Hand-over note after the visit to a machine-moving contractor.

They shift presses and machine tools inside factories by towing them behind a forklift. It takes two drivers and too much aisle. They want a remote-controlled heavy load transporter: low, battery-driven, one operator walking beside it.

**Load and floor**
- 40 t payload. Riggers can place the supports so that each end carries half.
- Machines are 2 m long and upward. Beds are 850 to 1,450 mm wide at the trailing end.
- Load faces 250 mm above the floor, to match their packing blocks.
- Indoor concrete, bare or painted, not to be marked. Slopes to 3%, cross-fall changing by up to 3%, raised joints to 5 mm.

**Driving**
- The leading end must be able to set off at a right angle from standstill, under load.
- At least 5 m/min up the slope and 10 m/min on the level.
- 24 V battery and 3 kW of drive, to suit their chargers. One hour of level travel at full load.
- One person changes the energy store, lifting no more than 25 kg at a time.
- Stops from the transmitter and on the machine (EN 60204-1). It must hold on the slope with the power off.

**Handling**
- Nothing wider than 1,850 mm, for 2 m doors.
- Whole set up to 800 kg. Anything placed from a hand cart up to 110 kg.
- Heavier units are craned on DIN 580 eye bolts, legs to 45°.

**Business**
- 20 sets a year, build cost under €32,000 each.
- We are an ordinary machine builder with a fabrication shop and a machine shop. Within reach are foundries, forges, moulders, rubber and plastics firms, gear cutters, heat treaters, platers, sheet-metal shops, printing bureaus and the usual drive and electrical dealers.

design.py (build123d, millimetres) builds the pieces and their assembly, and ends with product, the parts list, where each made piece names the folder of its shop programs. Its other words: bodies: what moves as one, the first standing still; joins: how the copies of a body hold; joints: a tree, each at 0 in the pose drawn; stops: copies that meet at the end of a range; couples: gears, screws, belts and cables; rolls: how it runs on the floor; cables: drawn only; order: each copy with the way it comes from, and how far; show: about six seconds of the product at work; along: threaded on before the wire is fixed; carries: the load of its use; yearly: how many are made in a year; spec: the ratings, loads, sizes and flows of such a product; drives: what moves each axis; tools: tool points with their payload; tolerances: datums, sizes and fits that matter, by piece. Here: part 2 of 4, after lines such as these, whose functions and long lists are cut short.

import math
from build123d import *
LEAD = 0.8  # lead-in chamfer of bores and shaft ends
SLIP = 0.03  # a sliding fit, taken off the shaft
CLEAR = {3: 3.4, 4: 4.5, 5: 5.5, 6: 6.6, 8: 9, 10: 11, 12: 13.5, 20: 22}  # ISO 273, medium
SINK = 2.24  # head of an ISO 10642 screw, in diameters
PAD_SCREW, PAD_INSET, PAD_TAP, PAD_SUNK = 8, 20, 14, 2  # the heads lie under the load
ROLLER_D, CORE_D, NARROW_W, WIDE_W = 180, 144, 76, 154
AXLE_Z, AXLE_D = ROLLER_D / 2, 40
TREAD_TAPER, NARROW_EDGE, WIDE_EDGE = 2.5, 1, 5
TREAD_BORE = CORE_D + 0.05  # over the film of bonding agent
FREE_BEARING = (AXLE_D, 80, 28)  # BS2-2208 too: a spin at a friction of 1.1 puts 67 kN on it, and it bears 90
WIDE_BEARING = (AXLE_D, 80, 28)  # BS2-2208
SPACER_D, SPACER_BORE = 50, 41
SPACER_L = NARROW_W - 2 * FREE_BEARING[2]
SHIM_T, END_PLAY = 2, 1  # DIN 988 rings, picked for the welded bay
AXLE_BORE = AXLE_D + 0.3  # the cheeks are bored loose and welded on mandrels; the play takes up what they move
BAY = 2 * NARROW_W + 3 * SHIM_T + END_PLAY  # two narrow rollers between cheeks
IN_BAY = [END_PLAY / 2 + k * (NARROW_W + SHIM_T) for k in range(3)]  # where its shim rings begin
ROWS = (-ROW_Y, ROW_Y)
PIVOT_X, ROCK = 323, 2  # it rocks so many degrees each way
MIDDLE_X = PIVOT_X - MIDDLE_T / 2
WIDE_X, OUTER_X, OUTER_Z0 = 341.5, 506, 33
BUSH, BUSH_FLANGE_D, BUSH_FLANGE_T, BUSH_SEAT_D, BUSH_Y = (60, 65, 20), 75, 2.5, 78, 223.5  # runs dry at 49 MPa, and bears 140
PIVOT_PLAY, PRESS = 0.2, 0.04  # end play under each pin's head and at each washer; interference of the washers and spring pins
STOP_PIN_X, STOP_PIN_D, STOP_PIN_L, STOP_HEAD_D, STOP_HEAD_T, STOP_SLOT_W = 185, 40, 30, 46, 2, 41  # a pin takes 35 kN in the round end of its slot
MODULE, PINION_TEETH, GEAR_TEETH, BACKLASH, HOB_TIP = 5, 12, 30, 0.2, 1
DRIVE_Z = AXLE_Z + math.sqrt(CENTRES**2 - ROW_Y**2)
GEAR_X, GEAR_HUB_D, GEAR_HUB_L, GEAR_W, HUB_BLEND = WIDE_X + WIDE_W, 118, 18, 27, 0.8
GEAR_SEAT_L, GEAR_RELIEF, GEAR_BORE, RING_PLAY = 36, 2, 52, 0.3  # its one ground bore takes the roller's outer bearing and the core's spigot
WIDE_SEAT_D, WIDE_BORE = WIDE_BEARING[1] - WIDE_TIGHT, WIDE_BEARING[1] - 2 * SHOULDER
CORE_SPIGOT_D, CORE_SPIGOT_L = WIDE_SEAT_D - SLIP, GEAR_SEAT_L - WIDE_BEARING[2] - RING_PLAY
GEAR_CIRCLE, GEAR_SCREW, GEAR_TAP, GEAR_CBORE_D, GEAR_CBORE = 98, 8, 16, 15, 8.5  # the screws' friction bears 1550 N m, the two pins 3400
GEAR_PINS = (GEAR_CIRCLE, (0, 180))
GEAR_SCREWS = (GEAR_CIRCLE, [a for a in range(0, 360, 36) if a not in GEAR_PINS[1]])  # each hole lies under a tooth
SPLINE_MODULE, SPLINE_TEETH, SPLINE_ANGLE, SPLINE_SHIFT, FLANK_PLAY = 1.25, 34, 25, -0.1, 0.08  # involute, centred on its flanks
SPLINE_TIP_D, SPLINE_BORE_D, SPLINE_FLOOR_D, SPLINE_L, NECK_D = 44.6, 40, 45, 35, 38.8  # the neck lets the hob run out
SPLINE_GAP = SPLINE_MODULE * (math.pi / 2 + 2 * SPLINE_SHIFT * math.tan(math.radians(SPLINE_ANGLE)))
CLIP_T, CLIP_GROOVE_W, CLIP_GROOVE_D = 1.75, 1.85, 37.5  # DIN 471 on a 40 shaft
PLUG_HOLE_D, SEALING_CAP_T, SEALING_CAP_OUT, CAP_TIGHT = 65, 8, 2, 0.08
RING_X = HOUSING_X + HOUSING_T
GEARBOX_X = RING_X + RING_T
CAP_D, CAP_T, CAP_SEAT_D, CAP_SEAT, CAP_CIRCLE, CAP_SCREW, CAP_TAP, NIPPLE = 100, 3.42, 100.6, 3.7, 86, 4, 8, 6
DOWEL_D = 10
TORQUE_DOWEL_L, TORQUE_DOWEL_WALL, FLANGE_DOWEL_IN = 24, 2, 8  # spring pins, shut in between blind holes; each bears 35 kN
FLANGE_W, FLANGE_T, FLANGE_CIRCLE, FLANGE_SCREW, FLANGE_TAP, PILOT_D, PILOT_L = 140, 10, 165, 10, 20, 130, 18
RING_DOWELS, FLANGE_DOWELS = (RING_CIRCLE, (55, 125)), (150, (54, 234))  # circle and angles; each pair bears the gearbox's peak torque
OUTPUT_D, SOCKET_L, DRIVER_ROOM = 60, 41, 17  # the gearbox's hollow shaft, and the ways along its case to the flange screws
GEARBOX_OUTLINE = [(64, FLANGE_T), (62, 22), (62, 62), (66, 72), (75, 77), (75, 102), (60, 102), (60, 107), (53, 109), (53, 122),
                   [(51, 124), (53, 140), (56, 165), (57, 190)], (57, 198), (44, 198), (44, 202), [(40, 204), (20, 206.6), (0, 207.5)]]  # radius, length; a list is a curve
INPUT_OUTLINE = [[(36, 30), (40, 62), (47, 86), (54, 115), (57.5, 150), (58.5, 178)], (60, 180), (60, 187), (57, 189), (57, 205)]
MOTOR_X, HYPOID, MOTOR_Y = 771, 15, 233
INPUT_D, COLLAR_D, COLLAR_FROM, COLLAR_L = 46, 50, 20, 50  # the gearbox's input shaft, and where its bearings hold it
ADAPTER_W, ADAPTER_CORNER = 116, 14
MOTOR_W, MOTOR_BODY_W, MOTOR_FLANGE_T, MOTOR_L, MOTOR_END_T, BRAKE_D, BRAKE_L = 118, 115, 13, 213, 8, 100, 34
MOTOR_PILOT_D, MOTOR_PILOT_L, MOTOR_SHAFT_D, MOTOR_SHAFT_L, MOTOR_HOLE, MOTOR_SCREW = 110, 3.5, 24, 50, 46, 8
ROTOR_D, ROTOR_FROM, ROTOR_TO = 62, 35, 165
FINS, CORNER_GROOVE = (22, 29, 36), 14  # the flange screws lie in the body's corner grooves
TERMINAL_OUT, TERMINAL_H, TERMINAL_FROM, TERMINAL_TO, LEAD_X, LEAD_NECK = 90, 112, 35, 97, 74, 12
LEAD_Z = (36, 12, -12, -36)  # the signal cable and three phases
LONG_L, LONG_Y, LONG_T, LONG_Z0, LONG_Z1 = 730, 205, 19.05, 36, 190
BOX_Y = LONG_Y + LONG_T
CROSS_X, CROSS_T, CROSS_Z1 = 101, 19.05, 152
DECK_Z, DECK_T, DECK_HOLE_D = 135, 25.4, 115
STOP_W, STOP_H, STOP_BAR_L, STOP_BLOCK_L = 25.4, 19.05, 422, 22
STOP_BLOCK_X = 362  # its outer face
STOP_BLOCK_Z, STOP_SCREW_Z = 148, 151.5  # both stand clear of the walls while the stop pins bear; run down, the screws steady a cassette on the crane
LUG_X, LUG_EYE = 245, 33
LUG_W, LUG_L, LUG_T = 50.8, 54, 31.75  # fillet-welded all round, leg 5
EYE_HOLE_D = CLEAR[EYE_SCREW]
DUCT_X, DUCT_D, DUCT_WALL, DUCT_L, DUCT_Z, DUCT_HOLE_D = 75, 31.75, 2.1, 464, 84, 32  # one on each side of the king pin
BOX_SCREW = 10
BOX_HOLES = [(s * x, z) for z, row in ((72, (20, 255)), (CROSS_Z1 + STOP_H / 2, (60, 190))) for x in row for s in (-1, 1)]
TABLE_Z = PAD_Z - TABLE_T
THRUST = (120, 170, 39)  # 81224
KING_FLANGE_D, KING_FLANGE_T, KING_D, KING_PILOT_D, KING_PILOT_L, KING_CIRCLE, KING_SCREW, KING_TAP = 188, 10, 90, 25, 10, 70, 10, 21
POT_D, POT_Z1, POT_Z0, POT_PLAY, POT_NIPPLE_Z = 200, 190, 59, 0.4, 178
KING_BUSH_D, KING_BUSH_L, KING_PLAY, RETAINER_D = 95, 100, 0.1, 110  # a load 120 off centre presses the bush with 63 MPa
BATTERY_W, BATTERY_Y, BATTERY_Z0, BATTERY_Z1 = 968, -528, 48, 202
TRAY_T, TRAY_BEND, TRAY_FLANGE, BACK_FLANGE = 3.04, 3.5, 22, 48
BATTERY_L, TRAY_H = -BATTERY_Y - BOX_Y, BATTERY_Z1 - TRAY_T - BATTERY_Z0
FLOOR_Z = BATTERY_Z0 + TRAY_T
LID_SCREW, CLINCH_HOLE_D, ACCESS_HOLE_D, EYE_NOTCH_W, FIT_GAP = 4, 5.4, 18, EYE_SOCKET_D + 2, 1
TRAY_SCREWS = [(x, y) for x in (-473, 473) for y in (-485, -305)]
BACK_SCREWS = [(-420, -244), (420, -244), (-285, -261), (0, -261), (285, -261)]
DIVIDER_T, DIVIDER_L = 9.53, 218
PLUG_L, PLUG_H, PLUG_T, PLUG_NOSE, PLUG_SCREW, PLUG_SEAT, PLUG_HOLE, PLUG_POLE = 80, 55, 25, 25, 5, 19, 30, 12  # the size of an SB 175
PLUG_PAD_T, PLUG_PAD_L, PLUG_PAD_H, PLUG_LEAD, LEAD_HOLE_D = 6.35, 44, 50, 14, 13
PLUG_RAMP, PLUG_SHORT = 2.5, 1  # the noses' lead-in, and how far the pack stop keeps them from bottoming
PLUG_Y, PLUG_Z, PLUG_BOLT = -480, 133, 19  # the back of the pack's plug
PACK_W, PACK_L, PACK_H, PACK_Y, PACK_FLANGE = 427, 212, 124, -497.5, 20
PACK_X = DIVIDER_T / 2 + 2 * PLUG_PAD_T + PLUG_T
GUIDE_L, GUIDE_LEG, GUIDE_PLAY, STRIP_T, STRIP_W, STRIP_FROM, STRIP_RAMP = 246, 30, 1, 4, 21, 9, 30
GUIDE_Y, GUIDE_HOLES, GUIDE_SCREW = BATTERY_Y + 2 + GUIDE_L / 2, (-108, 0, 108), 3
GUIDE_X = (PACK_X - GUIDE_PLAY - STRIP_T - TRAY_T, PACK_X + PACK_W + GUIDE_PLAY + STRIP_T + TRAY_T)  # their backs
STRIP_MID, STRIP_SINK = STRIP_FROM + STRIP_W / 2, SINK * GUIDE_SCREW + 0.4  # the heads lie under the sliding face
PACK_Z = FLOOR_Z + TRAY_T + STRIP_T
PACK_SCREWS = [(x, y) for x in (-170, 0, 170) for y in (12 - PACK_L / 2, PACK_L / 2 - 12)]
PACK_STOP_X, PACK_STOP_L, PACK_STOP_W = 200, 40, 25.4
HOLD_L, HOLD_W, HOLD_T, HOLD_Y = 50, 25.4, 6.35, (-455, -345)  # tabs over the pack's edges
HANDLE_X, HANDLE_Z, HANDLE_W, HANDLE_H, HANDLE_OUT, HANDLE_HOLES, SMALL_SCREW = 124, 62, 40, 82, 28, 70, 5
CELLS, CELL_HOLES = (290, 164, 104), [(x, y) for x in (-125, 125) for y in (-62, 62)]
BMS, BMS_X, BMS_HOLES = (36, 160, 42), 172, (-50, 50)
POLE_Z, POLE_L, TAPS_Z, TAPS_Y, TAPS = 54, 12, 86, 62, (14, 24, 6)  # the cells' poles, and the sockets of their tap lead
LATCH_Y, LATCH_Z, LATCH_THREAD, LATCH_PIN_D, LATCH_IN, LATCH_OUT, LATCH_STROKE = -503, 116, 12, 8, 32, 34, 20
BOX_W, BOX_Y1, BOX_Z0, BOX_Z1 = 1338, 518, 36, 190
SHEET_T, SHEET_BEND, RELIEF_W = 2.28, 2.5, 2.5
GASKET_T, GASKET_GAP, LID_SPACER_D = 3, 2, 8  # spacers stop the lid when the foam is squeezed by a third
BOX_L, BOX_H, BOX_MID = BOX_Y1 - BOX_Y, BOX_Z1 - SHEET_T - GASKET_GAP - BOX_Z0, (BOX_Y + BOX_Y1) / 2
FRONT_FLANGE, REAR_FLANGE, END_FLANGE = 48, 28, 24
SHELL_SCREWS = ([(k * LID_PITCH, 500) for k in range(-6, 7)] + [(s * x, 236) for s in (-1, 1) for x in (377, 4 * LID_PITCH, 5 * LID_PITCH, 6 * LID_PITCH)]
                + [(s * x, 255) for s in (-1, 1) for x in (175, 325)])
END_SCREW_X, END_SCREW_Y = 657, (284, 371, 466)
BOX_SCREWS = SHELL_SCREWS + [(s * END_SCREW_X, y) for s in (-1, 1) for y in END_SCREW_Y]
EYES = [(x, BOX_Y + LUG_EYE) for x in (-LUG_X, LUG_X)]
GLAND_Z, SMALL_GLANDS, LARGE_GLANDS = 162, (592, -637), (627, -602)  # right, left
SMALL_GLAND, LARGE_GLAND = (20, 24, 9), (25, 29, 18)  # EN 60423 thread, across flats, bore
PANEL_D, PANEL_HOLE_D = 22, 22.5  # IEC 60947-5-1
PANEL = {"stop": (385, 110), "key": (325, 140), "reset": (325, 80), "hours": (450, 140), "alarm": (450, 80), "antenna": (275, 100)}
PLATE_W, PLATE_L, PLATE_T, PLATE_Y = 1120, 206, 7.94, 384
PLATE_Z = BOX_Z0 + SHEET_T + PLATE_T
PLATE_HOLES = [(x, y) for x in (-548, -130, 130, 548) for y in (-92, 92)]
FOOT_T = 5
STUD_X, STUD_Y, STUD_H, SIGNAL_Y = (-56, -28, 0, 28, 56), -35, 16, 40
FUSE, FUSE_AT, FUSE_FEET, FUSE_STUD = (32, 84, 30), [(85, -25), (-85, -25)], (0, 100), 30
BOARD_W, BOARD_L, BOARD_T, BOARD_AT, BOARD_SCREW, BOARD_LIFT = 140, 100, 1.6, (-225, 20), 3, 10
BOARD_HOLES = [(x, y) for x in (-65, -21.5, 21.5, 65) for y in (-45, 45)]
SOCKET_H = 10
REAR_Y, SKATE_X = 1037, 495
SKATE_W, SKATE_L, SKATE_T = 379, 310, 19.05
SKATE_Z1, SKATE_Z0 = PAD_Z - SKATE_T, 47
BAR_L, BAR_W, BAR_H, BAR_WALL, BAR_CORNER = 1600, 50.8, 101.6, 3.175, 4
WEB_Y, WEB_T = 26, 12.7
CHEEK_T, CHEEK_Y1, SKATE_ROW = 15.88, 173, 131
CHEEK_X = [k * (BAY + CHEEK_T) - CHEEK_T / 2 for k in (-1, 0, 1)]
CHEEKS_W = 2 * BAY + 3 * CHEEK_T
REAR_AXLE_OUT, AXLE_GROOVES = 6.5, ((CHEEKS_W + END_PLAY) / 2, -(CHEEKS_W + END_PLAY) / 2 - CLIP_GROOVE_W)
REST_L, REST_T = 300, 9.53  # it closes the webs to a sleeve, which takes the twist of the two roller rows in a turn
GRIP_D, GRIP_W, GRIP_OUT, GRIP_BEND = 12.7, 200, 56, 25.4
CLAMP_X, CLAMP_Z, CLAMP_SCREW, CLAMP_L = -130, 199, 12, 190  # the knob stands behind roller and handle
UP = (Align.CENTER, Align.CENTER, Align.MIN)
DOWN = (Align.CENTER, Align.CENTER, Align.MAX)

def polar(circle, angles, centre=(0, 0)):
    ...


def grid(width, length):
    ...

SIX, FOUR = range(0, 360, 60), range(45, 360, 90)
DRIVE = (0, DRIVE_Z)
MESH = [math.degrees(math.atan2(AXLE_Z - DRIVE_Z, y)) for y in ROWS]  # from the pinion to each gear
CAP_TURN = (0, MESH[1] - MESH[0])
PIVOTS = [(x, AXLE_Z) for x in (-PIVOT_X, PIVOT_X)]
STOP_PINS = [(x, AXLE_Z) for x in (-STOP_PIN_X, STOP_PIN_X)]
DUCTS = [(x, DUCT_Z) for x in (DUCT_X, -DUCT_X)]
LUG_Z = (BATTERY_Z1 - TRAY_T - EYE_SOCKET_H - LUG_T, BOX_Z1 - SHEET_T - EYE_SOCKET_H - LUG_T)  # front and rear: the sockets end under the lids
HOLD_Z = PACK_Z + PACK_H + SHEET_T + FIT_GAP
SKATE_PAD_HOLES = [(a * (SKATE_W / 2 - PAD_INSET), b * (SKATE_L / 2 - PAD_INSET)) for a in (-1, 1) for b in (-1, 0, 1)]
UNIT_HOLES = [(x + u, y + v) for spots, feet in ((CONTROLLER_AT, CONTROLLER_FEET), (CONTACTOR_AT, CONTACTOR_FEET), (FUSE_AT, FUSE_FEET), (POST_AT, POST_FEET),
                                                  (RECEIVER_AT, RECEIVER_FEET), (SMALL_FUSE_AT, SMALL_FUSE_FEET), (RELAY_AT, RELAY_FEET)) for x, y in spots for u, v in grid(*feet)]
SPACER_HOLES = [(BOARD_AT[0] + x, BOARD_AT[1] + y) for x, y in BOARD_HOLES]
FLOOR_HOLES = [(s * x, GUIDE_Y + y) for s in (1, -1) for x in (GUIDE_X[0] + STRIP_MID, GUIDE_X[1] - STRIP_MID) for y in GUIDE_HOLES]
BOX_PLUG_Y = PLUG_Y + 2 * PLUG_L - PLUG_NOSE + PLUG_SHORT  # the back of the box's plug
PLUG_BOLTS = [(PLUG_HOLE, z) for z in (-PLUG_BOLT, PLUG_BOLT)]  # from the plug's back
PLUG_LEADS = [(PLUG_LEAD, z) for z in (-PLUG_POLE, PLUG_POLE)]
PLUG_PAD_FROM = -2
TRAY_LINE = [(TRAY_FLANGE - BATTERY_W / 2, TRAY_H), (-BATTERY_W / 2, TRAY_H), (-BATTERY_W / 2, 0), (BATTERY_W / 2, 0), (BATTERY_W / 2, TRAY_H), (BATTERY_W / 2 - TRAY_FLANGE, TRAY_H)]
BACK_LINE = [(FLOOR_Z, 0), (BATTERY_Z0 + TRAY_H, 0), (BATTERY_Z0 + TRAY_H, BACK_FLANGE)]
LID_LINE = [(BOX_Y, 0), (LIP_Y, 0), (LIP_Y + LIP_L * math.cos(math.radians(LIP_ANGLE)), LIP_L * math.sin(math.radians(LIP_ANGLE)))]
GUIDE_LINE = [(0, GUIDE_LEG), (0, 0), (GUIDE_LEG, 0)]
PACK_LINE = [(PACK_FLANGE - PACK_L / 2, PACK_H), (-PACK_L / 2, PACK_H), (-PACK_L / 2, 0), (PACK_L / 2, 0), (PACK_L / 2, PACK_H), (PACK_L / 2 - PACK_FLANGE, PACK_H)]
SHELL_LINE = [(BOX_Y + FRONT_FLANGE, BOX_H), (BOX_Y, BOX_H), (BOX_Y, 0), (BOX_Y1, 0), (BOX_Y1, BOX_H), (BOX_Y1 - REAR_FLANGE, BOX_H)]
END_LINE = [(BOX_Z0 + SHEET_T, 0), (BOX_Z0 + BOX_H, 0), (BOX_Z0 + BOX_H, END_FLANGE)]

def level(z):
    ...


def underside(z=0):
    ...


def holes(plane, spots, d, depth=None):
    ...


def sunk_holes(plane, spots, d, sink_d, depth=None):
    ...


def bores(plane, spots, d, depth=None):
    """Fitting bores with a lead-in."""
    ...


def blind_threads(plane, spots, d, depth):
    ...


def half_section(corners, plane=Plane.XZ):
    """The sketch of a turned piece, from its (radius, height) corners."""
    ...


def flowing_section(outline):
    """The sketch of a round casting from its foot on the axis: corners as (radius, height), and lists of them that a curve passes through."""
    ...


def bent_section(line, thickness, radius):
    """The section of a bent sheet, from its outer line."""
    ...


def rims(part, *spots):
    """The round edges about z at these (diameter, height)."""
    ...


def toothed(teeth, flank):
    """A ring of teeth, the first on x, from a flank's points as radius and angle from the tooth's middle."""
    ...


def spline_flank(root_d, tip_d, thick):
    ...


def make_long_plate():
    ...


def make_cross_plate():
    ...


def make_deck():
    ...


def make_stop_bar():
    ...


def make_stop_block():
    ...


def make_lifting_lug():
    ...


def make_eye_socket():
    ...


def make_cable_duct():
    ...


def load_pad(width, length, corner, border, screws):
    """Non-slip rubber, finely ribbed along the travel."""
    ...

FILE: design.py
def make_wide_core():
    with BuildPart() as p:
        Cylinder(CORE_D / 2, WIDE_W, align=UP)
        Cylinder(CORE_SPIGOT_D / 2, WIDE_W + CORE_SPIGOT_L, align=UP)  # it centres the gear
        chamfer(rims(p, (CORE_SPIGOT_D, WIDE_W + CORE_SPIGOT_L)), LEAD)
        Hole(WIDE_BORE / 2)
        bores(underside(), [(0, 0)], WIDE_SEAT_D, WIDE_BEARING[2])
        blind_threads(level(WIDE_W), polar(*GEAR_SCREWS), GEAR_SCREW, GEAR_TAP)
        bores(level(WIDE_W), polar(*GEAR_PINS), DOWEL_D, TORQUE_DOWEL_L / 2 + 0.5)
    return p.part


def tread(width, break_edge, edge):
    """Polyurethane of 92 Shore A: a caster pours it oversize onto the knurled, blasted and primed core, and it is turned to size there."""
    with BuildPart() as p:
        revolve(half_section([(TREAD_BORE / 2, 0), (ROLLER_D / 2, TREAD_TAPER), (ROLLER_D / 2, width - TREAD_TAPER), (TREAD_BORE / 2, width)]), Axis.Z)
        break_edge(rims(p, (ROLLER_D, TREAD_TAPER), (ROLLER_D, width - TREAD_TAPER)), edge)
    return p.part


def make_narrow_tread():
    return tread(NARROW_W, chamfer, NARROW_EDGE)


def make_wide_tread():
    return tread(WIDE_W, fillet, WIDE_EDGE)


def make_bearing_spacer():
    with BuildPart() as p:
        add(make_ring(SPACER_BORE, SPACER_D, SPACER_L))
        chamfer(rims(p, (SPACER_BORE, 0), (SPACER_BORE, SPACER_L)), LEAD)
    return p.part


# ---------------------------------------------------------------- battery box and packs


def make_battery_tray():
    """x runs along the travel, from the front edge."""
    section = bent_section(TRAY_LINE, TRAY_T, TRAY_BEND)
    with BuildPart() as p:
        extrude(section, BATTERY_L, dir=(1, 0, 0))
        holes(level(TRAY_H), [(y - BATTERY_Y, x) for x, y in TRAY_SCREWS], CLINCH_HOLE_D, TRAY_T)
        holes(level(0), [(y - BATTERY_Y, x) for x, y in FLOOR_HOLES], GUIDE_SCREW + 2, TRAY_T)  # room for the screws' tips
        holes(Plane.XZ, [(LATCH_Y - BATTERY_Y, LATCH_Z - BATTERY_Z0)], LATCH_THREAD + 0.5)
    return p.part


def frame_openings(plane, thickness, lug_z, down_to=None):
    """In a box's wall: the ways for the frame's pins, ducts, lugs and screws. The long plate closes them, bedded in sealant."""
    with BuildSketch(plane) as s:
        with Locations(*PIVOTS):
            Circle(BUSH_SEAT_D / 2)
            if down_to is not None:
                Rectangle(BUSH_SEAT_D, AXLE_Z - down_to, align=(Align.CENTER, Align.MAX))
        for points, d in ((DUCTS, DUCT_D + 10), (STOP_PINS, STOP_HEAD_D + 4), (BOX_HOLES, CLEAR[BOX_SCREW])):
            with Locations(*points):
                Circle(d / 2)
        with Locations(*((x, lug_z + LUG_T / 2) for x in (-LUG_X, LUG_X))):
            RectangleRounded(LUG_W + 10, LUG_T + 10, 4)
    extrude(s.sketch, thickness, both=True, mode=Mode.SUBTRACT)


def eye_notches(plane, points, way, depth):
    """Room for the eye sockets, open toward that end of the plane's y."""
    with BuildSketch(plane) as s, Locations(*((x, y + way * EYE_NOTCH_W / 2) for x, y in points)):
        SlotCenterToCenter(EYE_NOTCH_W, EYE_NOTCH_W, rotation=90)
    extrude(s.sketch, -depth, mode=Mode.SUBTRACT)


def make_battery_back():
    section, width, top = bent_section(BACK_LINE, TRAY_T, TRAY_BEND), BATTERY_W - 2 * TRAY_T, BACK_LINE[1][0]
    with BuildPart() as p:
        extrude(section, width / 2, both=True)
        with Locations(*((x, top, 0) for x in (-BATTERY_W / 2, BATTERY_W / 2))):
            Box(2 * (TRAY_FLANGE + 1), 2 * (TRAY_T + TRAY_BEND + 2), 3 * BACK_FLANGE, mode=Mode.SUBTRACT)
        fillet([e for e in p.edges().filter_by(Axis.Z).group_by(Axis.Y)[0]], TRAY_BEND + 0.5)
        frame_openings(level(0), TRAY_T, LUG_Z[0], 0)
        flange = Plane((0, top, 0), x_dir=(1, 0, 0), z_dir=(0, 1, 0))
        holes(flange, [(x, y + BOX_Y) for x, y in BACK_SCREWS], CLINCH_HOLE_D, TRAY_T)
        eye_notches(flange, [(x, BOX_Y - y) for x, y in EYES], -1, TRAY_T)
    return p.part


def make_battery_lid():
    """Face down: z = 0 is its top."""
    section = bent_section(LID_LINE, TRAY_T, TRAY_BEND)
    with BuildPart() as p:
        extrude(section, BATTERY_W / 2, both=True)
        holes(level(0), [(x, -y) for x, y in TRAY_SCREWS + BACK_SCREWS], CLEAR[LID_SCREW] + 0.5)
        holes(level(0), EYES, EYE_HOLE_D)
    return p.part


def make_divider():
    with BuildPart() as p:
        with BuildSketch(), Locations((BATTERY_Y, FLOOR_Z)):
            Rectangle(DIVIDER_L, TRAY_H - TRAY_T - FIT_GAP, align=Align.MIN)
        extrude(amount=DIVIDER_T)
        holes(level(0), [(BOX_PLUG_Y - y, PLUG_Z + z) for y, z in PLUG_BOLTS], 2 * PLUG_SCREW)
    return p.part


def make_plug_pad():
    with BuildPart() as p:
        with Locations((PLUG_PAD_FROM, 0)):
            Box(PLUG_PAD_L, PLUG_PAD_H, PLUG_PAD_T, align=(Align.MIN, Align.CENTER, Align.MIN))
        holes(level(0), PLUG_BOLTS, PLUG_SCREW)
        holes(level(0), PLUG_LEADS, LEAD_HOLE_D)
    return p.part


def make_guide_angle():
    section = bent_section(GUIDE_LINE, TRAY_T, TRAY_BEND)
    with BuildPart() as p:
        extrude(section, GUIDE_L / 2, both=True)
        holes(level(0), [(x, STRIP_MID) for x in GUIDE_HOLES], GUIDE_SCREW)
        holes(Plane.XZ, [(x, STRIP_MID) for x in GUIDE_HOLES], GUIDE_SCREW)
    return p.part


def make_guide_strip():
    """Its ends are ramps that lead the pack in."""
    with BuildPart() as p:
        with BuildSketch(Plane.XZ):
            Trapezoid(GUIDE_L, STRIP_T, STRIP_RAMP, align=(Align.CENTER, Align.MIN))
        extrude(amount=STRIP_W / 2, both=True)
        sunk_holes(level(STRIP_T), [(x, 0) for x in GUIDE_HOLES], CLEAR[GUIDE_SCREW], STRIP_SINK)
    return p.part


def make_pack_stop():
    with BuildPart() as p:
        Box(PACK_STOP_L, PACK_STOP_W, PACK_STOP_W, align=UP)
    return p.part


def make_hold_down():
    with BuildPart() as p:
        Box(HOLD_L, HOLD_W, HOLD_T, align=UP)
    return p.part


PACK_GRIP_HOLES = [(x, HANDLE_Z + z) for x in (-HANDLE_X, HANDLE_X) for z in (-HANDLE_HOLES / 2, HANDLE_HOLES / 2)]
PACK_FLOOR_HOLES = CELL_HOLES + [(x, y) for x in (-BMS_X, BMS_X) for y in BMS_HOLES]


def make_pack_shell():
    section = bent_section(PACK_LINE, SHEET_T, SHEET_BEND)
    with BuildPart() as p:
        extrude(section, PACK_W / 2, both=True)
        holes(level(PACK_H), PACK_SCREWS, CLINCH_HOLE_D, SHEET_T)
        holes(level(0), PACK_FLOOR_HOLES, CLEAR[SMALL_SCREW], SHEET_T)
        holes(Plane.XZ.offset(PACK_L / 2), PACK_GRIP_HOLES, CLEAR[SMALL_SCREW], SHEET_T)
    return p.part


def pack_end(plug):
    with BuildPart() as p:
        with BuildSketch(), Locations((0, PACK_H / 2)):
            RectangleRounded(PACK_L - 2 * SHEET_T, PACK_H - 2 * SHEET_T, SHEET_BEND + 0.5)
        extrude(amount=SHEET_T)
        if plug:
            back = (PLUG_Y - PACK_Y - PACK_L / 2, PLUG_Z - PACK_Z)
            holes(level(0), [(back[0] + y, back[1] + z) for y, z in PLUG_BOLTS], CLEAR[PLUG_SCREW] + 1.5)
            holes(level(0), [(back[0] + y, back[1] + z) for y, z in PLUG_LEADS], LEAD_HOLE_D)
    return p.part


def make_pack_end():
    return pack_end(plug=False)


def make_pack_plug_end():
    return pack_end(plug=True)


def make_pack_lid():
    with BuildPart() as p:
        with BuildSketch():
            RectangleRounded(PACK_W, PACK_L, 2)
        extrude(amount=SHEET_T)
        holes(level(0), PACK_SCREWS, CLEAR[LID_SCREW] + 0.5)
    return p.part


# ---------------------------------------------------------------- electronics box


def make_box_shell():
    section = bent_section(SHELL_LINE, SHEET_T, SHEET_BEND)
    with BuildPart() as p:
        extrude(section, BOX_W / 2, both=True)
        front = Plane((0, BOX_Y, -BOX_Z0), x_dir=(1, 0, 0), z_dir=(0, -1, 0))
        frame_openings(front, SHEET_T, LUG_Z[1])
        holes(front.offset(SHEET_T - BOX_L), BOX_HOLES, ACCESS_HOLE_D, SHEET_T)  # a straight way to the box screws
        for spots, (thread, _, _) in ((SMALL_GLANDS, SMALL_GLAND), (LARGE_GLANDS, LARGE_GLAND)):
            holes(front, [(x, GLAND_Z) for x in spots], thread + 0.5, SHEET_T)
        holes(level(BOX_H), SHELL_SCREWS, CLINCH_HOLE_D, SHEET_T)
        eye_notches(level(BOX_H), EYES, 1, SHEET_T)
        holes(level(0), [(x, PLATE_Y + y) for x, y in PLATE_HOLES], SMALL_SCREW, SHEET_T)
    return p.part


def box_end(panel):
    """As on the left, with x to the rear from the box's middle; the right one is its mirror image without the panel's holes."""
    section, top, way = bent_section(END_LINE, SHEET_T, SHEET_BEND), END_LINE[1][0], 1 if panel else -1
    with BuildPart() as p:
        extrude(section, BOX_L / 2 - SHEET_T, both=True)
        for end, flange_w in ((-way, FRONT_FLANGE), (way, REAR_FLANGE)):
            with Locations((end * BOX_L / 2, top, 0)):
                Box(2 * (flange_w + 1), 2 * (SHEET_T + SHEET_BEND + 1), 3 * END_FLANGE, mode=Mode.SUBTRACT)
            tab_w = flange_w + 1 - RELIEF_W - SHEET_T  # closes the corner under the shell's flange; the relief is welded shut
            with Locations((end * (BOX_L / 2 - SHEET_T - tab_w / 2), top - SHEET_T, 0)):
                Box(tab_w, 2 * SHEET_BEND, SHEET_T, align=(Align.CENTER, Align.MAX, Align.MIN))
        sides = p.edges().filter_by(Axis.Z).group_by(Axis.X)
        fillet(sides[0] + sides[-1], SHEET_BEND + 0.5)
        flange = Plane((0, top, 0), x_dir=(1, 0, 0), z_dir=(0, 1, 0))
        holes(flange, [(way * (y - BOX_MID), END_SCREW_X - BOX_W / 2) for y in END_SCREW_Y], CLINCH_HOLE_D, SHEET_T)
        if panel:
            holes(level(0), [(y - BOX_MID, z) for y, z in PANEL.values()], PANEL_HOLE_D, SHEET_T)
    return p.part


def make_panel_end():
    return box_end(panel=True)


def make_plain_end():
    return box_end(panel=False)


def make_box_lid():
    with BuildPart() as p:
        with BuildSketch(), Locations((0, BOX_MID)):
            RectangleRounded(BOX_W, BOX_L, 2)
        extrude(amount=SHEET_T)
        holes(level(0), BOX_SCREWS, CLEAR[LID_SCREW] + 1)
        holes(level(0), EYES, EYE_HOLE_D)
    return p.part


def make_lid_gasket():  # closed-cell foam, drawn free
    with BuildPart() as p:
        with BuildSketch():
            with Locations((0, BOX_MID)):
                RectangleRounded(BOX_W - 2 * SHEET_BEND, BOX_L - 2 * SHEET_BEND, 2)
            with Locations((0, BOX_MID + (FRONT_FLANGE - REAR_FLANGE) / 2)):
                RectangleRounded(BOX_W - 2 * END_FLANGE, BOX_L - FRONT_FLANGE - REAR_FLANGE, 2, mode=Mode.SUBTRACT)
        extrude(amount=GASKET_T)
        holes(level(0), BOX_SCREWS, LID_SPACER_D + 1)
        eye_notches(level(GASKET_T), EYES, 1, GASKET_T)
    return p.part


def make_mounting_plate():
    with BuildPart() as p:
        with BuildSketch():
            RectangleRounded(PLATE_W, PLATE_L, 5)
        extrude(amount=-PLATE_T)
        holes(level(0), PLATE_HOLES, CLEAR[SMALL_SCREW] + 0.5)
        holes(level(0), UNIT_HOLES, SMALL_SCREW)
        holes(level(0), SPACER_HOLES, BOARD_SCREW)
    return p.part


def make_control_board():
    with BuildPart() as p:
        Box(BOARD_W, BOARD_L, BOARD_T, align=UP)
        holes(level(0), BOARD_HOLES, BOARD_SCREW + 0.2)
    return p.part


# ---------------------------------------------------------------- rear skates


def make_skate_top():
    with BuildPart() as p:
        Box(SKATE_W, SKATE_L, SKATE_T, align=UP)
        holes(level(SKATE_T), SKATE_PAD_HOLES, PAD_SCREW)
    return p.part


def make_skate_pad():
    return load_pad(SKATE_W, SKATE_L, 2, 0, SKATE_PAD_HOLES)


def make_skate_web():
    with BuildPart() as p:
        with BuildSketch(), Locations((0, (SKATE_Z0 + SKATE_Z1) / 2)):
            Rectangle(SKATE_W, SKATE_Z1 - SKATE_Z0)
        extrude(amount=WEB_T)
        holes(level(WEB_T), [(-CLAMP_X, CLAMP_Z)], CLAMP_SCREW)
    return p.part


def make_skate_cheek():
    with BuildPart() as p:
        with BuildSketch(), Locations((WEB_Y + WEB_T, SKATE_Z0)):
            Rectangle(CHEEK_Y1 - WEB_Y - WEB_T, SKATE_Z1 - SKATE_Z0, align=Align.MIN)
        extrude(amount=CHEEK_T)
        bores(level(CHEEK_T), [(SKATE_ROW, AXLE_Z)], AXLE_BORE)
    return p.part


def make_bar_rest():
    with BuildPart() as p:
        Box(REST_L, 2 * WEB_Y, REST_T, align=UP)
    return p.part


def make_skate_handle():
    with BuildPart() as p:
        with BuildLine() as path:
            FilletPolyline((-GRIP_W / 2, 0), (-GRIP_W / 2, GRIP_OUT), (GRIP_W / 2, GRIP_OUT), (GRIP_W / 2, 0), radius=GRIP_BEND)
        with BuildSketch(Plane.XZ), Locations((-GRIP_W / 2, 0)):
            Circle(GRIP_D / 2)
        sweep(path=path.line)
    return p.part


def make_rear_axle():
    d, half = AXLE_D - SLIP, CHEEKS_W / 2 + REAR_AXLE_OUT
    with BuildPart() as p:
        Cylinder(d / 2, 2 * half)
        chamfer(rims(p, (d, -half), (d, half)), LEAD)
        with Locations(*((0, 0, z) for z in AXLE_GROOVES)):
            Cylinder(AXLE_D, CLIP_GROOVE_W, align=UP, mode=Mode.SUBTRACT)
            Cylinder(CLIP_GROOVE_D / 2, CLIP_GROOVE_W, align=UP)
    return p.part


def make_bar():
    with BuildPart() as p:
        with BuildSketch(Plane.YZ):
            RectangleRounded(BAR_W, BAR_H, BAR_CORNER)
            offset(amount=-BAR_WALL, mode=Mode.SUBTRACT)
        extrude(amount=BAR_L / 2, both=True)
    return p.part

# ---------------------------------------------------------------- bought units


def make_gearbox():
    """Right-angle planetary gearbox. z runs outward from its flange, x toward the motor."""
    reach = MOTOR_X - GEARBOX_X
    branch = Plane((0, HYPOID, reach), x_dir=(0, 1, 0), z_dir=(1, 0, 0))
    neck_end, case, neck = INPUT_OUTLINE[-1][1], flowing_section(GEARBOX_OUTLINE), branch * flowing_section(INPUT_OUTLINE)
    with BuildPart() as p:
        with BuildSketch() as flange:
            Rectangle(FLANGE_W, FLANGE_W)
            chamfer(flange.vertices(), 7)
        extrude(amount=FLANGE_T)
        Cylinder((PILOT_D - SLIP) / 2, PILOT_L - 1, align=DOWN)
        revolve(case, Axis.Z)
        revolve(neck, Axis(branch.origin, branch.z_dir))
        with BuildSketch(branch.offset(neck_end)) as adapter:
            Rectangle(ADAPTER_W, ADAPTER_W)
            chamfer(adapter.vertices(), ADAPTER_CORNER)
        extrude(amount=MOTOR_Y - neck_end)
        for z, circle, count in ((198, 102, 8), (102, 136, 12)):  # the heads of its own screws
            with Locations(level(z)), PolarLocations(circle / 2, count, 22.5):
                Cylinder(3.5, 4, align=UP)
        with Locations(branch.offset(194)), PolarLocations(56, 3, 0, 135):  # plugs over the input shaft
            Cylinder(5, 8, rotation=(0, 90, 0))
        holes(level(FLANGE_T), polar(FLANGE_CIRCLE, FOUR), CLEAR[FLANGE_SCREW], FLANGE_T)
        holes(level(0), polar(*FLANGE_DOWELS), DOWEL_D, FLANGE_DOWEL_IN + 0.5)
        with Locations(level(FLANGE_T)), Locations(*polar(FLANGE_CIRCLE, FOUR)):
            Cylinder(DRIVER_ROOM / 2, neck_end, align=UP, mode=Mode.SUBTRACT)
        holes(level(0), [(0, 0)], OUTPUT_D + 0.1, reach + 21)
        face = branch.offset(MOTOR_Y)
        holes(face, [(0, 0)], MOTOR_PILOT_D, MOTOR_PILOT_L + 0.5)
        holes(face, [(0, 0)], INPUT_D + 0.1, MOTOR_Y - 10)
        with Locations(face.offset(0.1 - COLLAR_FROM)):
            Cylinder((COLLAR_D + 0.1) / 2, COLLAR_L + 0.2, align=DOWN, mode=Mode.SUBTRACT)
        holes(face, grid(2 * MOTOR_HOLE, 2 * MOTOR_HOLE), MOTOR_SCREW, 18)
    return p.part


def make_gearbox_output():
    """A hollow shaft with an involute spline."""
    spline = level(-PILOT_L) * toothed(SPLINE_TEETH, spline_flank(SPLINE_BORE_D - 0.5, SPLINE_FLOOR_D, SPLINE_GAP))
    with BuildPart() as p:
        with Locations((0, 0, -PILOT_L)):
            Cylinder(OUTPUT_D / 2, PILOT_L + MOTOR_X - GEARBOX_X + 20.9, align=UP)
        bores(underside(-PILOT_L), [(0, 0)], SPLINE_BORE_D, SOCKET_L)
        extrude(spline, SOCKET_L, dir=(0, 0, 1), mode=Mode.SUBTRACT)
    return p.part


def make_gearbox_input():
    """A hollow shaft with a DIN 6885 keyway, which the motor's shaft slides into. z = 0 is the motor's flange."""
    mouth = MOTOR_PILOT_L + 2
    with BuildPart() as p:
        with Locations((0, 0, -mouth)):
            Cylinder(INPUT_D / 2, MOTOR_Y - OUTPUT_D / 2 - 0.3 - mouth, align=DOWN)
        with Locations((0, 0, -COLLAR_FROM)):
            Cylinder(COLLAR_D / 2, COLLAR_L, align=DOWN)
        bores(level(-mouth), [(0, 0)], MOTOR_SHAFT_D + SLIP, MOTOR_SHAFT_L + 1 - mouth)
        with Locations((0, 0, -MOTOR_SHAFT_L - 1)):
            Box(15.3, 8 + SLIP, MOTOR_SHAFT_L, align=(Align.MIN, Align.CENTER, Align.MIN), mode=Mode.SUBTRACT)
    return p.part


def make_motor():
    """z runs from its flange to its tail, x toward the terminal box."""
    with BuildPart() as p:
        with BuildSketch(level(MOTOR_FLANGE_T)):
            RectangleRounded(MOTOR_BODY_W, MOTOR_BODY_W, 12)
            with PolarLocations(MOTOR_BODY_W / 2, 4), Locations(*((0, s * y) for y in FINS for s in (-1, 1))):
                Rectangle(9, 3.5, mode=Mode.SUBTRACT)
            with PolarLocations(math.hypot(MOTOR_HOLE, MOTOR_HOLE) + CORNER_GROOVE / 2, 4, 45):
                SlotCenterToCenter(CORNER_GROOVE, CORNER_GROOVE, mode=Mode.SUBTRACT)
        extrude(amount=MOTOR_L - MOTOR_END_T - MOTOR_FLANGE_T)
        with BuildSketch():
            RectangleRounded(MOTOR_W, MOTOR_W, 10)
        extrude(amount=MOTOR_FLANGE_T)
        with BuildSketch(level(MOTOR_L)):
            RectangleRounded(MOTOR_W, MOTOR_W, 4)
        extrude(amount=-MOTOR_END_T)
        with Locations(level(MOTOR_L)), Locations(*grid(2 * MOTOR_HOLE, 2 * MOTOR_HOLE)):
            Cylinder(CORNER_GROOVE / 2 + 2, 2, align=UP)
        holes(level(MOTOR_L + 2), grid(2 * MOTOR_HOLE, 2 * MOTOR_HOLE), CORNER_GROOVE - 0.4, MOTOR_END_T + 2)
        Cylinder((MOTOR_PILOT_D - SLIP) / 2, MOTOR_PILOT_L, align=DOWN)
        with Locations((MOTOR_BODY_W / 2 - 0.5, 0, TERMINAL_FROM)):
            Box(TERMINAL_OUT - MOTOR_BODY_W / 2 + 0.5, TERMINAL_H, TERMINAL_TO - TERMINAL_FROM, align=(Align.MIN, Align.CENTER, Align.MIN))
        fillet(p.edges().filter_by(Axis.Z).group_by(Axis.X)[-1], 3)
        with BuildSketch(level(TERMINAL_FROM)), Locations(*((LEAD_X, y) for y in LEAD_Z)):
            RegularPolygon(9, 6)
        extrude(amount=-LEAD_NECK)
        holes(level(MOTOR_FLANGE_T), grid(2 * MOTOR_HOLE, 2 * MOTOR_HOLE), CLEAR[MOTOR_SCREW], MOTOR_FLANGE_T)
        Hole(25.1 / 2)
        with Locations((0, 0, ROTOR_FROM - 0.1)):
            Cylinder(ROTOR_D / 2 + 0.4, ROTOR_TO - ROTOR_FROM + 0.2, align=UP, mode=Mode.SUBTRACT)
        holes(level(MOTOR_L), [(0, 0)], 52, 20)
    return p.part


def make_motor_rotor():
    with BuildPart() as p:
        Cylinder(12.5, MOTOR_L + 20, align=UP)
        Cylinder(MOTOR_SHAFT_D / 2, MOTOR_SHAFT_L, align=DOWN)
        with Locations((0, 0, ROTOR_FROM)):
            Cylinder(ROTOR_D / 2, ROTOR_TO - ROTOR_FROM, align=UP)
        with BuildSketch(Plane.YZ), Locations((0, -28)):
            SlotOverall(40, 8, rotation=90)  # DIN 6885 key
        extrude(amount=15)
    return p.part


def make_motor_brake():
    with BuildPart() as p:
        Cylinder(BRAKE_D / 2, BRAKE_L - 4, align=UP)
        Cylinder(38, BRAKE_L - 1, align=UP)
        Cylinder(16, BRAKE_L, align=UP)
        fillet(rims(p, (BRAKE_D, BRAKE_L - 4), (76, BRAKE_L - 1)), 2)
        with Locations((BRAKE_D / 2 - 2, 0, 20)):
            Cylinder(3.5, 28, rotation=(0, 90, 0), align=UP)  # hand release
        holes(level(BRAKE_L - 4), polar(88, range(30, 360, 60)), 9, 3)
        with Locations(level(BRAKE_L - 7)), Locations(*polar(88, range(30, 360, 60))):
            Cylinder(3.5, 3, align=UP)  # the heads of its own screws
        holes(level(0), [(0, 0)], 25.4, 22)
    return p.part


def make_ring(bore, outside, width):
    with BuildPart() as p:
        Cylinder(outside / 2, width, align=UP)
        Hole(bore / 2)
    return p.part


def make_race(bore, outside, width, *fitting):
    """A bearing's ring, with the edges of its fitting diameters broken."""
    with BuildPart() as p:
        add(make_ring(bore, outside, width))
        chamfer(rims(p, *((d, z) for d in fitting for z in (0, width))), 1)
    return p.part


def make_spherical_ring(bore, outside, width, inner):
    """One ring of a spherical roller bearing; the rollers and their cage count to the inner one."""
    gap, fit, way = (0, bore / 2, 1) if inner else (0.05, outside / 2, -1)
    crown = outside / 2 - 0.14 * (outside - bore) + gap
    edge = math.sqrt(crown**2 - (width / 2) ** 2)
    with BuildPart() as p:
        with BuildSketch(Plane.XZ):
            with BuildLine():
                Polyline((edge, 0), (fit + way, 0), (fit, 1), (fit, width - 1), (fit + way, width), (edge, width))
                ThreePointArc((edge, width), (crown, width / 2), (edge, 0))
            make_face()
        revolve(axis=Axis.Z)
    return p.part


def make_v_ring():
    """Drawn free: it is stretched onto the race, and its lip is pressed onto the pot."""
    r, h, stretch, squeeze = THRUST[1] / 2, TABLE_Z - KING_FLANGE_T - POT_Z1, 1.75, 1.2
    with BuildPart() as p:
        revolve(half_section([(r - stretch, h), (r - stretch, 1), (r + 3, 1), (r + 6, -squeeze), (r + 9, -squeeze), (r + 6, 2), (r + 8.5, 2), (r + 8.5, h)]), Axis.Z)
    return p.part


def make_pivot_bush():
    """z = 0 is the back of its flange."""
    with BuildPart() as p:
        Cylinder(BUSH_FLANGE_D / 2, BUSH_FLANGE_T, align=UP)
        Cylinder(BUSH[1] / 2, BUSH[2] - BUSH_FLANGE_T, align=DOWN)
        Hole((BUSH[0] + SLIP) / 2)
        chamfer(rims(p, (BUSH[1], BUSH_FLANGE_T - BUSH[2]), (BUSH[0] + SLIP, BUSH_FLANGE_T)), LEAD)
    return p.part


def make_king_bush():
    with BuildPart() as p:
        add(make_ring(KING_D + KING_PLAY, KING_BUSH_D, KING_BUSH_L))
        chamfer(rims(p, (KING_BUSH_D, 0), (KING_D + KING_PLAY, KING_BUSH_L)), LEAD)
    return p.part


def make_circlip(groove_d):
    """DIN 471."""
    with BuildPart() as p:
        with BuildSketch():
            Circle(groove_d / 2 + 4)
            Circle(groove_d / 2, mode=Mode.SUBTRACT)
            Rectangle(3, groove_d, align=(Align.CENTER, Align.MAX), mode=Mode.SUBTRACT)
        extrude(amount=CLIP_T)
    return p.part


def make_sealing_cap():
    with BuildPart() as p:
        Cylinder((PLUG_HOLE_D + CAP_TIGHT) / 2, SEALING_CAP_T, align=UP)
        holes(level(SEALING_CAP_T), [(0, 0)], PLUG_HOLE_D - 5, SEALING_CAP_T - 2)
        chamfer(rims(p, (PLUG_HOLE_D + CAP_TIGHT, 0), (PLUG_HOLE_D + CAP_TIGHT, SEALING_CAP_T)), LEAD)
    return p.part


def make_grease_nipple():
    """DIN 71412 A."""
    with BuildPart() as p:
        with BuildSketch():
            RegularPolygon(3.5, 6, major_radius=False)
        extrude(amount=3)
        revolve(half_section([(0, -4), (NIPPLE / 2, -4), (NIPPLE / 2, 3), (2.2, 7), (3.25, 8.5), (2.2, 11), (0, 11)]), Axis.Z)
    return p.part


def make_plug(side_entry):
    """Two-pole battery plug, plus on its -y side. x runs from its back to its nose, z = 0 lies on its pad."""
    with BuildPart() as p:
        Box(PLUG_L, PLUG_H, PLUG_T, align=(Align.MIN, Align.CENTER, Align.MIN))
        with Locations((PLUG_L - PLUG_NOSE, 0, PLUG_T / 2 - 0.2)):
            Box(PLUG_NOSE, PLUG_H, PLUG_T, align=(Align.MIN, Align.CENTER, Align.MIN), mode=Mode.SUBTRACT)
        chamfer(p.edges().filter_by(Axis.Y).group_by(Axis.X)[-1].sort_by(Axis.Z)[-1], 2 * PLUG_RAMP, PLUG_RAMP, reference=p.faces().filter_by(Plane.XY).sort_by(Axis.Z)[1])
        sides = p.edges().filter_by(Axis.X).group_by(Axis.Z)
        fillet(sides[0] + sides[-1], 5)
        with Locations(level(PLUG_T)), Locations(*PLUG_BOLTS):
            CounterBoreHole(CLEAR[PLUG_SCREW] / 2, 5, PLUG_T - PLUG_SEAT)
        with Locations((PLUG_LEAD, 0, PLUG_T)), GridLocations(4, 0, 5, 1):
            Box(2, PLUG_H, 2, mode=Mode.SUBTRACT)  # grip ribs
        holes(Plane.YZ, [(y, PLUG_T / 2) for y in (-PLUG_POLE, PLUG_POLE)], 19, 1 if side_entry else 3)
        if side_entry:  # its back is capped, and the leads come through the pad onto right-angle contacts
            holes(underside(), PLUG_LEADS, LEAD_HOLE_D, PLUG_T / 2)
    return p.part


def make_pack_handle():
    with BuildPart() as p:
        Box(HANDLE_W, HANDLE_H, HANDLE_OUT, align=UP)
        Box(HANDLE_W, HANDLE_H - 24, HANDLE_OUT - 8, align=UP, mode=Mode.SUBTRACT)
        fillet(p.edges().filter_by(Axis.X).group_by(Axis.Z)[-1], 2)
        holes(level(0), grid(0, HANDLE_HOLES), SMALL_SCREW, 12)
    return p.part


def make_cell_module():
    """Seven cells in a ribbed case on a base plate. Its minus pole, and the socket of its cell taps and thermistor, are at -x."""
    length, width, height = CELLS
    with BuildPart() as p:
        Box(length - 8, width - 8, height, align=UP)
        Box(length, width, 12, align=UP)
        with Locations(*((0, 0, 13 + k * 12.5) for k in range(7))):
            Box(length - 2, width - 2, 11.5, align=UP)
        with Locations((0, 0, POLE_Z)):
            Cylinder(7, length + POLE_L, rotation=(0, 90, 0))
            Cylinder(4, length + 2 * POLE_L, rotation=(0, 90, 0))
        with Locations(Plane.YZ.offset(4 - length / 2)), Locations((0, TAPS_Z)):
            Box(TAPS[1], TAPS[0], TAPS[2] + 4, align=DOWN)
        holes(level(0), CELL_HOLES, SMALL_SCREW, 11)
    return p.part


def pack_unit(size):
    """A case on the pack's floor, with two studs."""
    with BuildPart() as p:
        Box(*size, align=UP)
        fillet(p.edges().filter_by(Axis.Z), 5)
        with Locations(level(size[2])), Locations(*grid(0, 2 * FUSE_STUD)):
            Cylinder(7, STUD_H / 2, align=UP)
            Cylinder(4, STUD_H, align=UP)
        holes(level(0), [(0, y) for y in BMS_HOLES], SMALL_SCREW, 11)
    return p.part


def make_battery_manager():
    with BuildPart() as p:
        add(pack_unit(BMS))
        with Locations(level(BMS[2])), GridLocations(8, 0, 4, 1):
            Box(3, 36, 12, mode=Mode.SUBTRACT)
        with Locations((0, TAPS_Y, BMS[2])):
            Box(*TAPS, align=UP)
    return p.part


def make_hole_insert(hole_d, squeeze, length, head_d, head_t, ways=(), way_d=0):
    """A rubber plug or grommet, drawn free: it is squeezed into its hole and onto its cables."""
    with BuildPart() as p:
        Cylinder(head_d / 2, head_t, align=UP)
        Cylinder(hole_d / 2 + squeeze, length, align=DOWN)
        chamfer(rims(p, (hole_d + 2 * squeeze, -length)), 2 * squeeze)
        if ways:
            holes(level(head_t), ways, way_d)
    return p.part


def make_latch_sleeve():
    """z runs outward from the box's side."""
    with BuildPart() as p:
        with BuildSketch():
            RegularPolygon(8.5, 6, major_radius=False)
        extrude(amount=5)
        Cylinder(6.5, LATCH_OUT, align=UP)
        Cylinder(LATCH_THREAD / 2, 11, align=DOWN)
        Hole(LATCH_PIN_D / 2 + 0.05)
    return p.part


def make_latch_pin():
    with BuildPart() as p:
        with Locations((0, 0, -LATCH_IN)):
            Cylinder(LATCH_PIN_D / 2, LATCH_IN + LATCH_OUT, align=UP)
        with Locations((0, 0, LATCH_OUT)):
            Cylinder(6.5, 11, align=UP)
        with Locations((0, 0, LATCH_OUT + 5.5)):
            Cylinder(3, 28, rotation=(0, 90, 0), align=UP)
        chamfer(rims(p, (LATCH_PIN_D, -LATCH_IN)), 1)
    return p.part


def make_gland(thread, flats, bore):
    with BuildPart() as p:
        with BuildSketch():
            RegularPolygon(flats / 2, 6, major_radius=False, rotation=30)
        extrude(amount=17)
        Cylinder(flats / 2 - 0.5, 26, align=UP)
        fillet(rims(p, (flats - 1, 26)), 4)
        Cylinder(thread / 2, 10, align=DOWN)
        Hole(bore / 2)
    return p.part


def make_nut(thread, flats, height):
    with BuildPart() as p:
        with BuildSketch():
            RegularPolygon(flats / 2, 6, major_radius=False, rotation=30)
            Circle(thread / 2, mode=Mode.SUBTRACT)
        extrude(amount=height)
    return p.part


PANEL_THREAD_L, PANEL_DEPTH, ANTENNA_DEPTH = 12, 40, 14


def make_panel_device(*tiers, depth=PANEL_DEPTH):
    """A 22 mm panel device: its head as (diameter, height) tiers, its threaded barrel and its terminal block."""
    with BuildPart() as p:
        z = 0
        for d, height in tiers:
            with Locations((0, 0, z)):
                Cylinder(d / 2, height, align=UP)
            z += height
        fillet(rims(p, (d, z)), min(height, d) / 3)
        Cylinder(PANEL_D / 2, PANEL_THREAD_L, align=DOWN)
        Cylinder(PANEL_D / 2 - 1.5, depth, align=DOWN)
    return p.part


def make_unit_on_feet(size, feet, studs=(), sockets=()):
    """An electrical unit with its base, its terminal studs and its sockets."""
    with BuildPart() as p:
        with BuildSketch():
            RectangleRounded(max(size[0], feet[0] + 16), max(size[1], feet[1] + 16), 4)
        extrude(amount=FOOT_T)
        with BuildSketch():
            RectangleRounded(size[0], size[1], 6)
            with Locations(*grid(*feet)):
                Circle(7.5, mode=Mode.SUBTRACT)
            for u, v in grid(*feet):
                with Locations((u + math.copysign(5, u) * bool(u), v + math.copysign(5, v) * bool(v))):
                    Rectangle(15, 15, mode=Mode.SUBTRACT)
        extrude(amount=size[2])
        for spot in studs:
            with BuildSketch(level(size[2])), Locations(spot):
                RegularPolygon(6.5, 6, major_radius=False)
            extrude(amount=STUD_H / 2)
            with Locations((*spot, size[2])):
                Cylinder(4, STUD_H, align=UP)
        for spot in sockets:
            with Locations((*spot, size[2])):
                Box(36, 14, SOCKET_H, align=UP)
        holes(level(FOOT_T), grid(*feet), CLEAR[SMALL_SCREW] + 0.5)
    return p.part


def make_board_spacer():
    with BuildPart() as p:
        with BuildSketch():
            RegularPolygon(2.75, 6, major_radius=False)
        extrude(amount=BOARD_LIFT)
        Cylinder(BOARD_SCREW / 2, 6, align=DOWN)
        holes(level(BOARD_LIFT), [(0, 0)], BOARD_SCREW, 7)
    return p.part


def make_star_screw():
    """DIN 6336; z = 0 is its tip."""
    with BuildPart() as p:
        Cylinder(CLAMP_SCREW / 2, CLAMP_L, align=UP)
        chamfer(rims(p, (CLAMP_SCREW, 0)), 1)
        with Locations((0, 0, CLAMP_L)):
            Cylinder(10, 14, align=UP)
        with BuildSketch(level(CLAMP_L + 14)):
            Circle(20)
            with PolarLocations(22, 7):
                Circle(6, mode=Mode.SUBTRACT)
        extrude(amount=12)
    return p.part


# ---------------------------------------------------------------- fasteners

HEX_KEY = {3: 2.5, 4: 3, 5: 4, 6: 5, 8: 6, 10: 8, 12: 10}
CAP_HEAD = {3: 5.5, 4: 7, 5: 8.5, 6: 10, 8: 13, 10: 16, 12: 18}
BUTTON_HEAD = {4: (7.6, 2.2, 2.5), 5: (9.5, 2.75, 3), 8: (14, 4.4, 5)}  # diameter, height, key
SUNK_KEY = {3: 2, 4: 2.5, 5: 3, 8: 5, 10: 6}


def screw(d, length, head, key, depth):
    """A socket screw from the (radius, height) corners of its head."""
    top, tip = head[-1][1], min(0.12 * d, 0.6)
    with BuildPart() as p:
        revolve(half_section([(0, -length), (d / 2 - tip, -length), (d / 2, tip - length), *head, (0, top)]), Axis.Z)
        with BuildSketch(level(top)):
            RegularPolygon(key / 2, 6, major_radius=False)
        extrude(amount=-depth, mode=Mode.SUBTRACT)
    return p.part


def make_cap_screw(d, length):
    r = CAP_HEAD[d] / 2
    return screw(d, length, [(d / 2, 0), (r, 0), (r, 0.9 * d), (r - 0.09 * d, d)], HEX_KEY[d], 0.55 * d)


def make_button_screw(d, length):
    head_d, height, key = BUTTON_HEAD[d]
    return screw(d, length, [(d / 2, 0), (head_d / 2, 0), (head_d / 2, 0.15 * height), (0.45 * head_d, 0.4 * height), (0.21 * head_d, height)], key, 0.6 * height)


def make_sunk_screw(d, length):
    return screw(d, length, [(d / 2, (1 - SINK) * d / 2), (SINK * d / 2, 0)], SUNK_KEY[d], 0.44 * d)


def make_set_screw(d, length):
    return screw(d, length, [(d / 2, 0)], d / 2, 0.78 * d)


def make_clinch_nut():
    with BuildPart() as p:
        Cylinder(7.9 / 2, 2, align=UP)
        Cylinder(CLINCH_HOLE_D / 2, 0.9, align=DOWN)
        Hole(LID_SCREW / 2)
    return p.part


def make_clinch_stud(length):
    """Its head is sunk flush into the sheet's far face."""
    with BuildPart() as p:
        Cylinder(SMALL_SCREW / 2, length, align=UP)
        chamfer(rims(p, (SMALL_SCREW, length)), 0.6)
    return p.part


def make_lock_nut():
    """ISO 7040 M5."""
    with BuildPart() as p:
        with BuildSketch():
            RegularPolygon(4, 6, major_radius=False)
        extrude(amount=4.7)
        Cylinder(3.6, 6.2, align=UP)
        Hole(SMALL_SCREW / 2)
    return p.part


def make_spring_pin():
    """ISO 8752, as fitted: it is 10.5 across when free, and its slot takes up what the drilled holes stray."""
    d = DOWEL_D + PRESS
    with BuildPart() as p:
        add(make_ring(d - 2 * TORQUE_DOWEL_WALL, d, TORQUE_DOWEL_L))
        chamfer(rims(p, (d, 0), (d, TORQUE_DOWEL_L)), LEAD)
        Box(d, 1, TORQUE_DOWEL_L, align=(Align.MIN, Align.CENTER, Align.MIN), mode=Mode.SUBTRACT)
    return p.part


# ---------------------------------------------------------------- places

SIDES = [Location(), Rot(0, 0, 180)]  # right and left; also front and rear
FLIP = Rot(180, 0, 0)


def across(x, y=0, z=0):
    """z of the piece points to the right, x to the rear."""
    return Plane((x, y, z), x_dir=(0, 1, 0), z_dir=(1, 0, 0)).location


def facing_left(x, y=0, z=0):
    return Plane((x, y, z), x_dir=(0, 1, 0), z_dir=(-1, 0, 0)).location


def facing_front(y, x=0, z=0):
    """z of the piece points to the front, x to the right."""
    return Plane((x, y, z), x_dir=(1, 0, 0), z_dir=(0, -1, 0)).location


def each(outer, inner):
    return [a * b for a in outer for b in inner]


def spots(points, z=0):
    return [Pos(x, y, z) for x, y in points]


def copies(part, places):
    return [place * part for place in places]


GEAR_PITCH = 360 / GEAR_TEETH
GEAR_TURN = [(a + 180 + GEAR_PITCH / 2 + a * PINION_TEETH / GEAR_TEETH) % GEAR_PITCH for a in MESH]  # in mesh
AXLES_AT = each(SIDES, [across(0, y, AXLE_Z) for y in ROWS])
WIDE_AT = each(SIDES, [across(0, y, AXLE_Z) * Rot(0, 0, turn) for y, turn in zip(ROWS, GEAR_TURN)])
WIDE_BEARINGS_AT = each(AXLES_AT, [Pos(0, 0, x) for x in (WIDE_X, GEAR_X + GEAR_SEAT_L - WIDE_BEARING[2])])
GUARDS_AT = each(AXLES_AT, [Pos(0, 0, OUTER_X)])
DRIVES_AT = each(SIDES, [across(0, *DRIVE)])
MOTORS_AT = each(SIDES, [Plane((MOTOR_X, MOTOR_Y, DRIVE_Z + HYPOID), x_dir=(-1, 0, 0), z_dir=(0, 1, 0)).location])
CAPS_AT = each(SIDES, [across(RING_X - CAP_SEAT, y, AXLE_Z) * Rot(0, 0, turn) for y, turn in zip(ROWS, CAP_TURN)])
PINS_AT, STOP_PINS_AT = (each(SIDES, [facing_front(0, x, AXLE_Z), facing_front(0, x, AXLE_Z) * FLIP]) for x in (PIVOT_X, STOP_PIN_X))
DUCTS_AT = [facing_front(0, x, z) for x, z in DUCTS]
LUGS_AT = [side * Pos(x, BOX_Y, z) for side, z in zip(SIDES[::-1], LUG_Z) for x in (-LUG_X, LUG_X)]
SKATES_AT = [Pos(x, REAR_Y, 0) for x in (SKATE_X, -SKATE_X)]
REAR_AXLES_AT = each(SKATES_AT, [across(0, y, AXLE_Z) for y in (-SKATE_ROW, SKATE_ROW)])
BAYS_AT = each(AXLES_AT, [Pos(0, 0, MIDDLE_X - BAY)]) + each(REAR_AXLES_AT, [Pos(0, 0, x + CHEEK_T) for x in CHEEK_X[:2]])
NARROW_AT = each(BAYS_AT, [Pos(0, 0, x + SHIM_T) for x in IN_BAY[:2]])
FREE_BEARINGS_AT = each(NARROW_AT, [Location(), Pos(0, 0, NARROW_W - FREE_BEARING[2])])
HANDS = (1, -1)
GUIDES_AT = [Pos(s * x, GUIDE_Y, FLOOR_Z) * Rot(0, 0, s * turn) for s in HANDS for x, turn in zip(GUIDE_X, (-90, 90))]
FLOOR_STRIP, SIDE_STRIP = Pos(0, STRIP_MID, TRAY_T), Pos(0, TRAY_T, STRIP_MID) * Rot(-90, 0, 0)
STRIP_SCREWS = [Pos(x, 0, STRIP_T - 0.2) for x in GUIDE_HOLES]
PACKS_AT = [Pos(s * (PACK_X + PACK_W / 2), PACK_Y + PACK_L / 2, PACK_Z) for s in HANDS]
PACK_ENDS = {1: across(PACK_W / 2 - SHEET_T), -1: across(-PACK_W / 2)}
HOLDS_AT = [Pos(s * x, y, HOLD_Z) for x in ((DIVIDER_T + HOLD_L) / 2, (BATTERY_W - HOLD_L) / 2 - TRAY_T) for s in HANDS for y in HOLD_Y]
PLUG_PADS_AT = ([Plane((s * DIVIDER_T / 2, BOX_PLUG_Y, PLUG_Z), x_dir=(0, -1, 0), z_dir=(s, 0, 0)).location for s in HANDS]
                + [Plane((s * PACK_X, PLUG_Y, PLUG_Z), x_dir=(0, 1, 0), z_dir=(-s, 0, 0)).location for s in HANDS])
PLUGS_AT = each(PLUG_PADS_AT, [Pos(0, 0, PLUG_PAD_T)])
LATCHES_AT = [across(BATTERY_W / 2, LATCH_Y, LATCH_Z), facing_left(-BATTERY_W / 2, LATCH_Y, LATCH_Z)]
GLANDS_AT = [[facing_front(BOX_Y, x, GLAND_Z) for x in xs] for xs in (SMALL_GLANDS, LARGE_GLANDS)]
BEHIND_SHEET = [Pos(0, 0, -SHEET_T) * FLIP]
PANEL_AT = {name: facing_left(-BOX_W / 2, y, z) for name, (y, z) in PANEL.items()}
PLATE_AT = [Pos(0, PLATE_Y, PLATE_Z)]
BAR_Y = REAR_Y - WEB_Y + BAR_W / 2  # clamped against the front webs


def along(places, z):
    return each(places, [Pos(0, 0, z)])


if __name__ == "__main__":
    assembly = Compound(children=[
        *copies(make_deck(), [Pos(0, 0, DECK_Z)]),  # Deck
        *copies(make_cross_plate(), each(SIDES, [across(CROSS_X)])),  # Cross plate
        *copies(make_long_plate(), each(SIDES, [facing_front(-LONG_Y)])),  # Long plate
        *copies(make_stop_bar(), each(SIDES, [Pos(0, STOP_W / 2 - LONG_Y, CROSS_Z1)])),  # Stop bar
        *copies(make_stop_block(), each(SIDES, spots([(STOP_BLOCK_X - STOP_BLOCK_L / 2, s * (LONG_Y - STOP_W / 2)) for s in (-1, 1)], STOP_BLOCK_Z))),  # Stop block
        *copies(make_lifting_lug(), LUGS_AT),  # Lifting lug
        *copies(make_eye_socket(), each(LUGS_AT, [Pos(0, LUG_EYE, LUG_T)])),  # Eye socket
        *copies(make_cable_duct(), DUCTS_AT),  # Cable duct
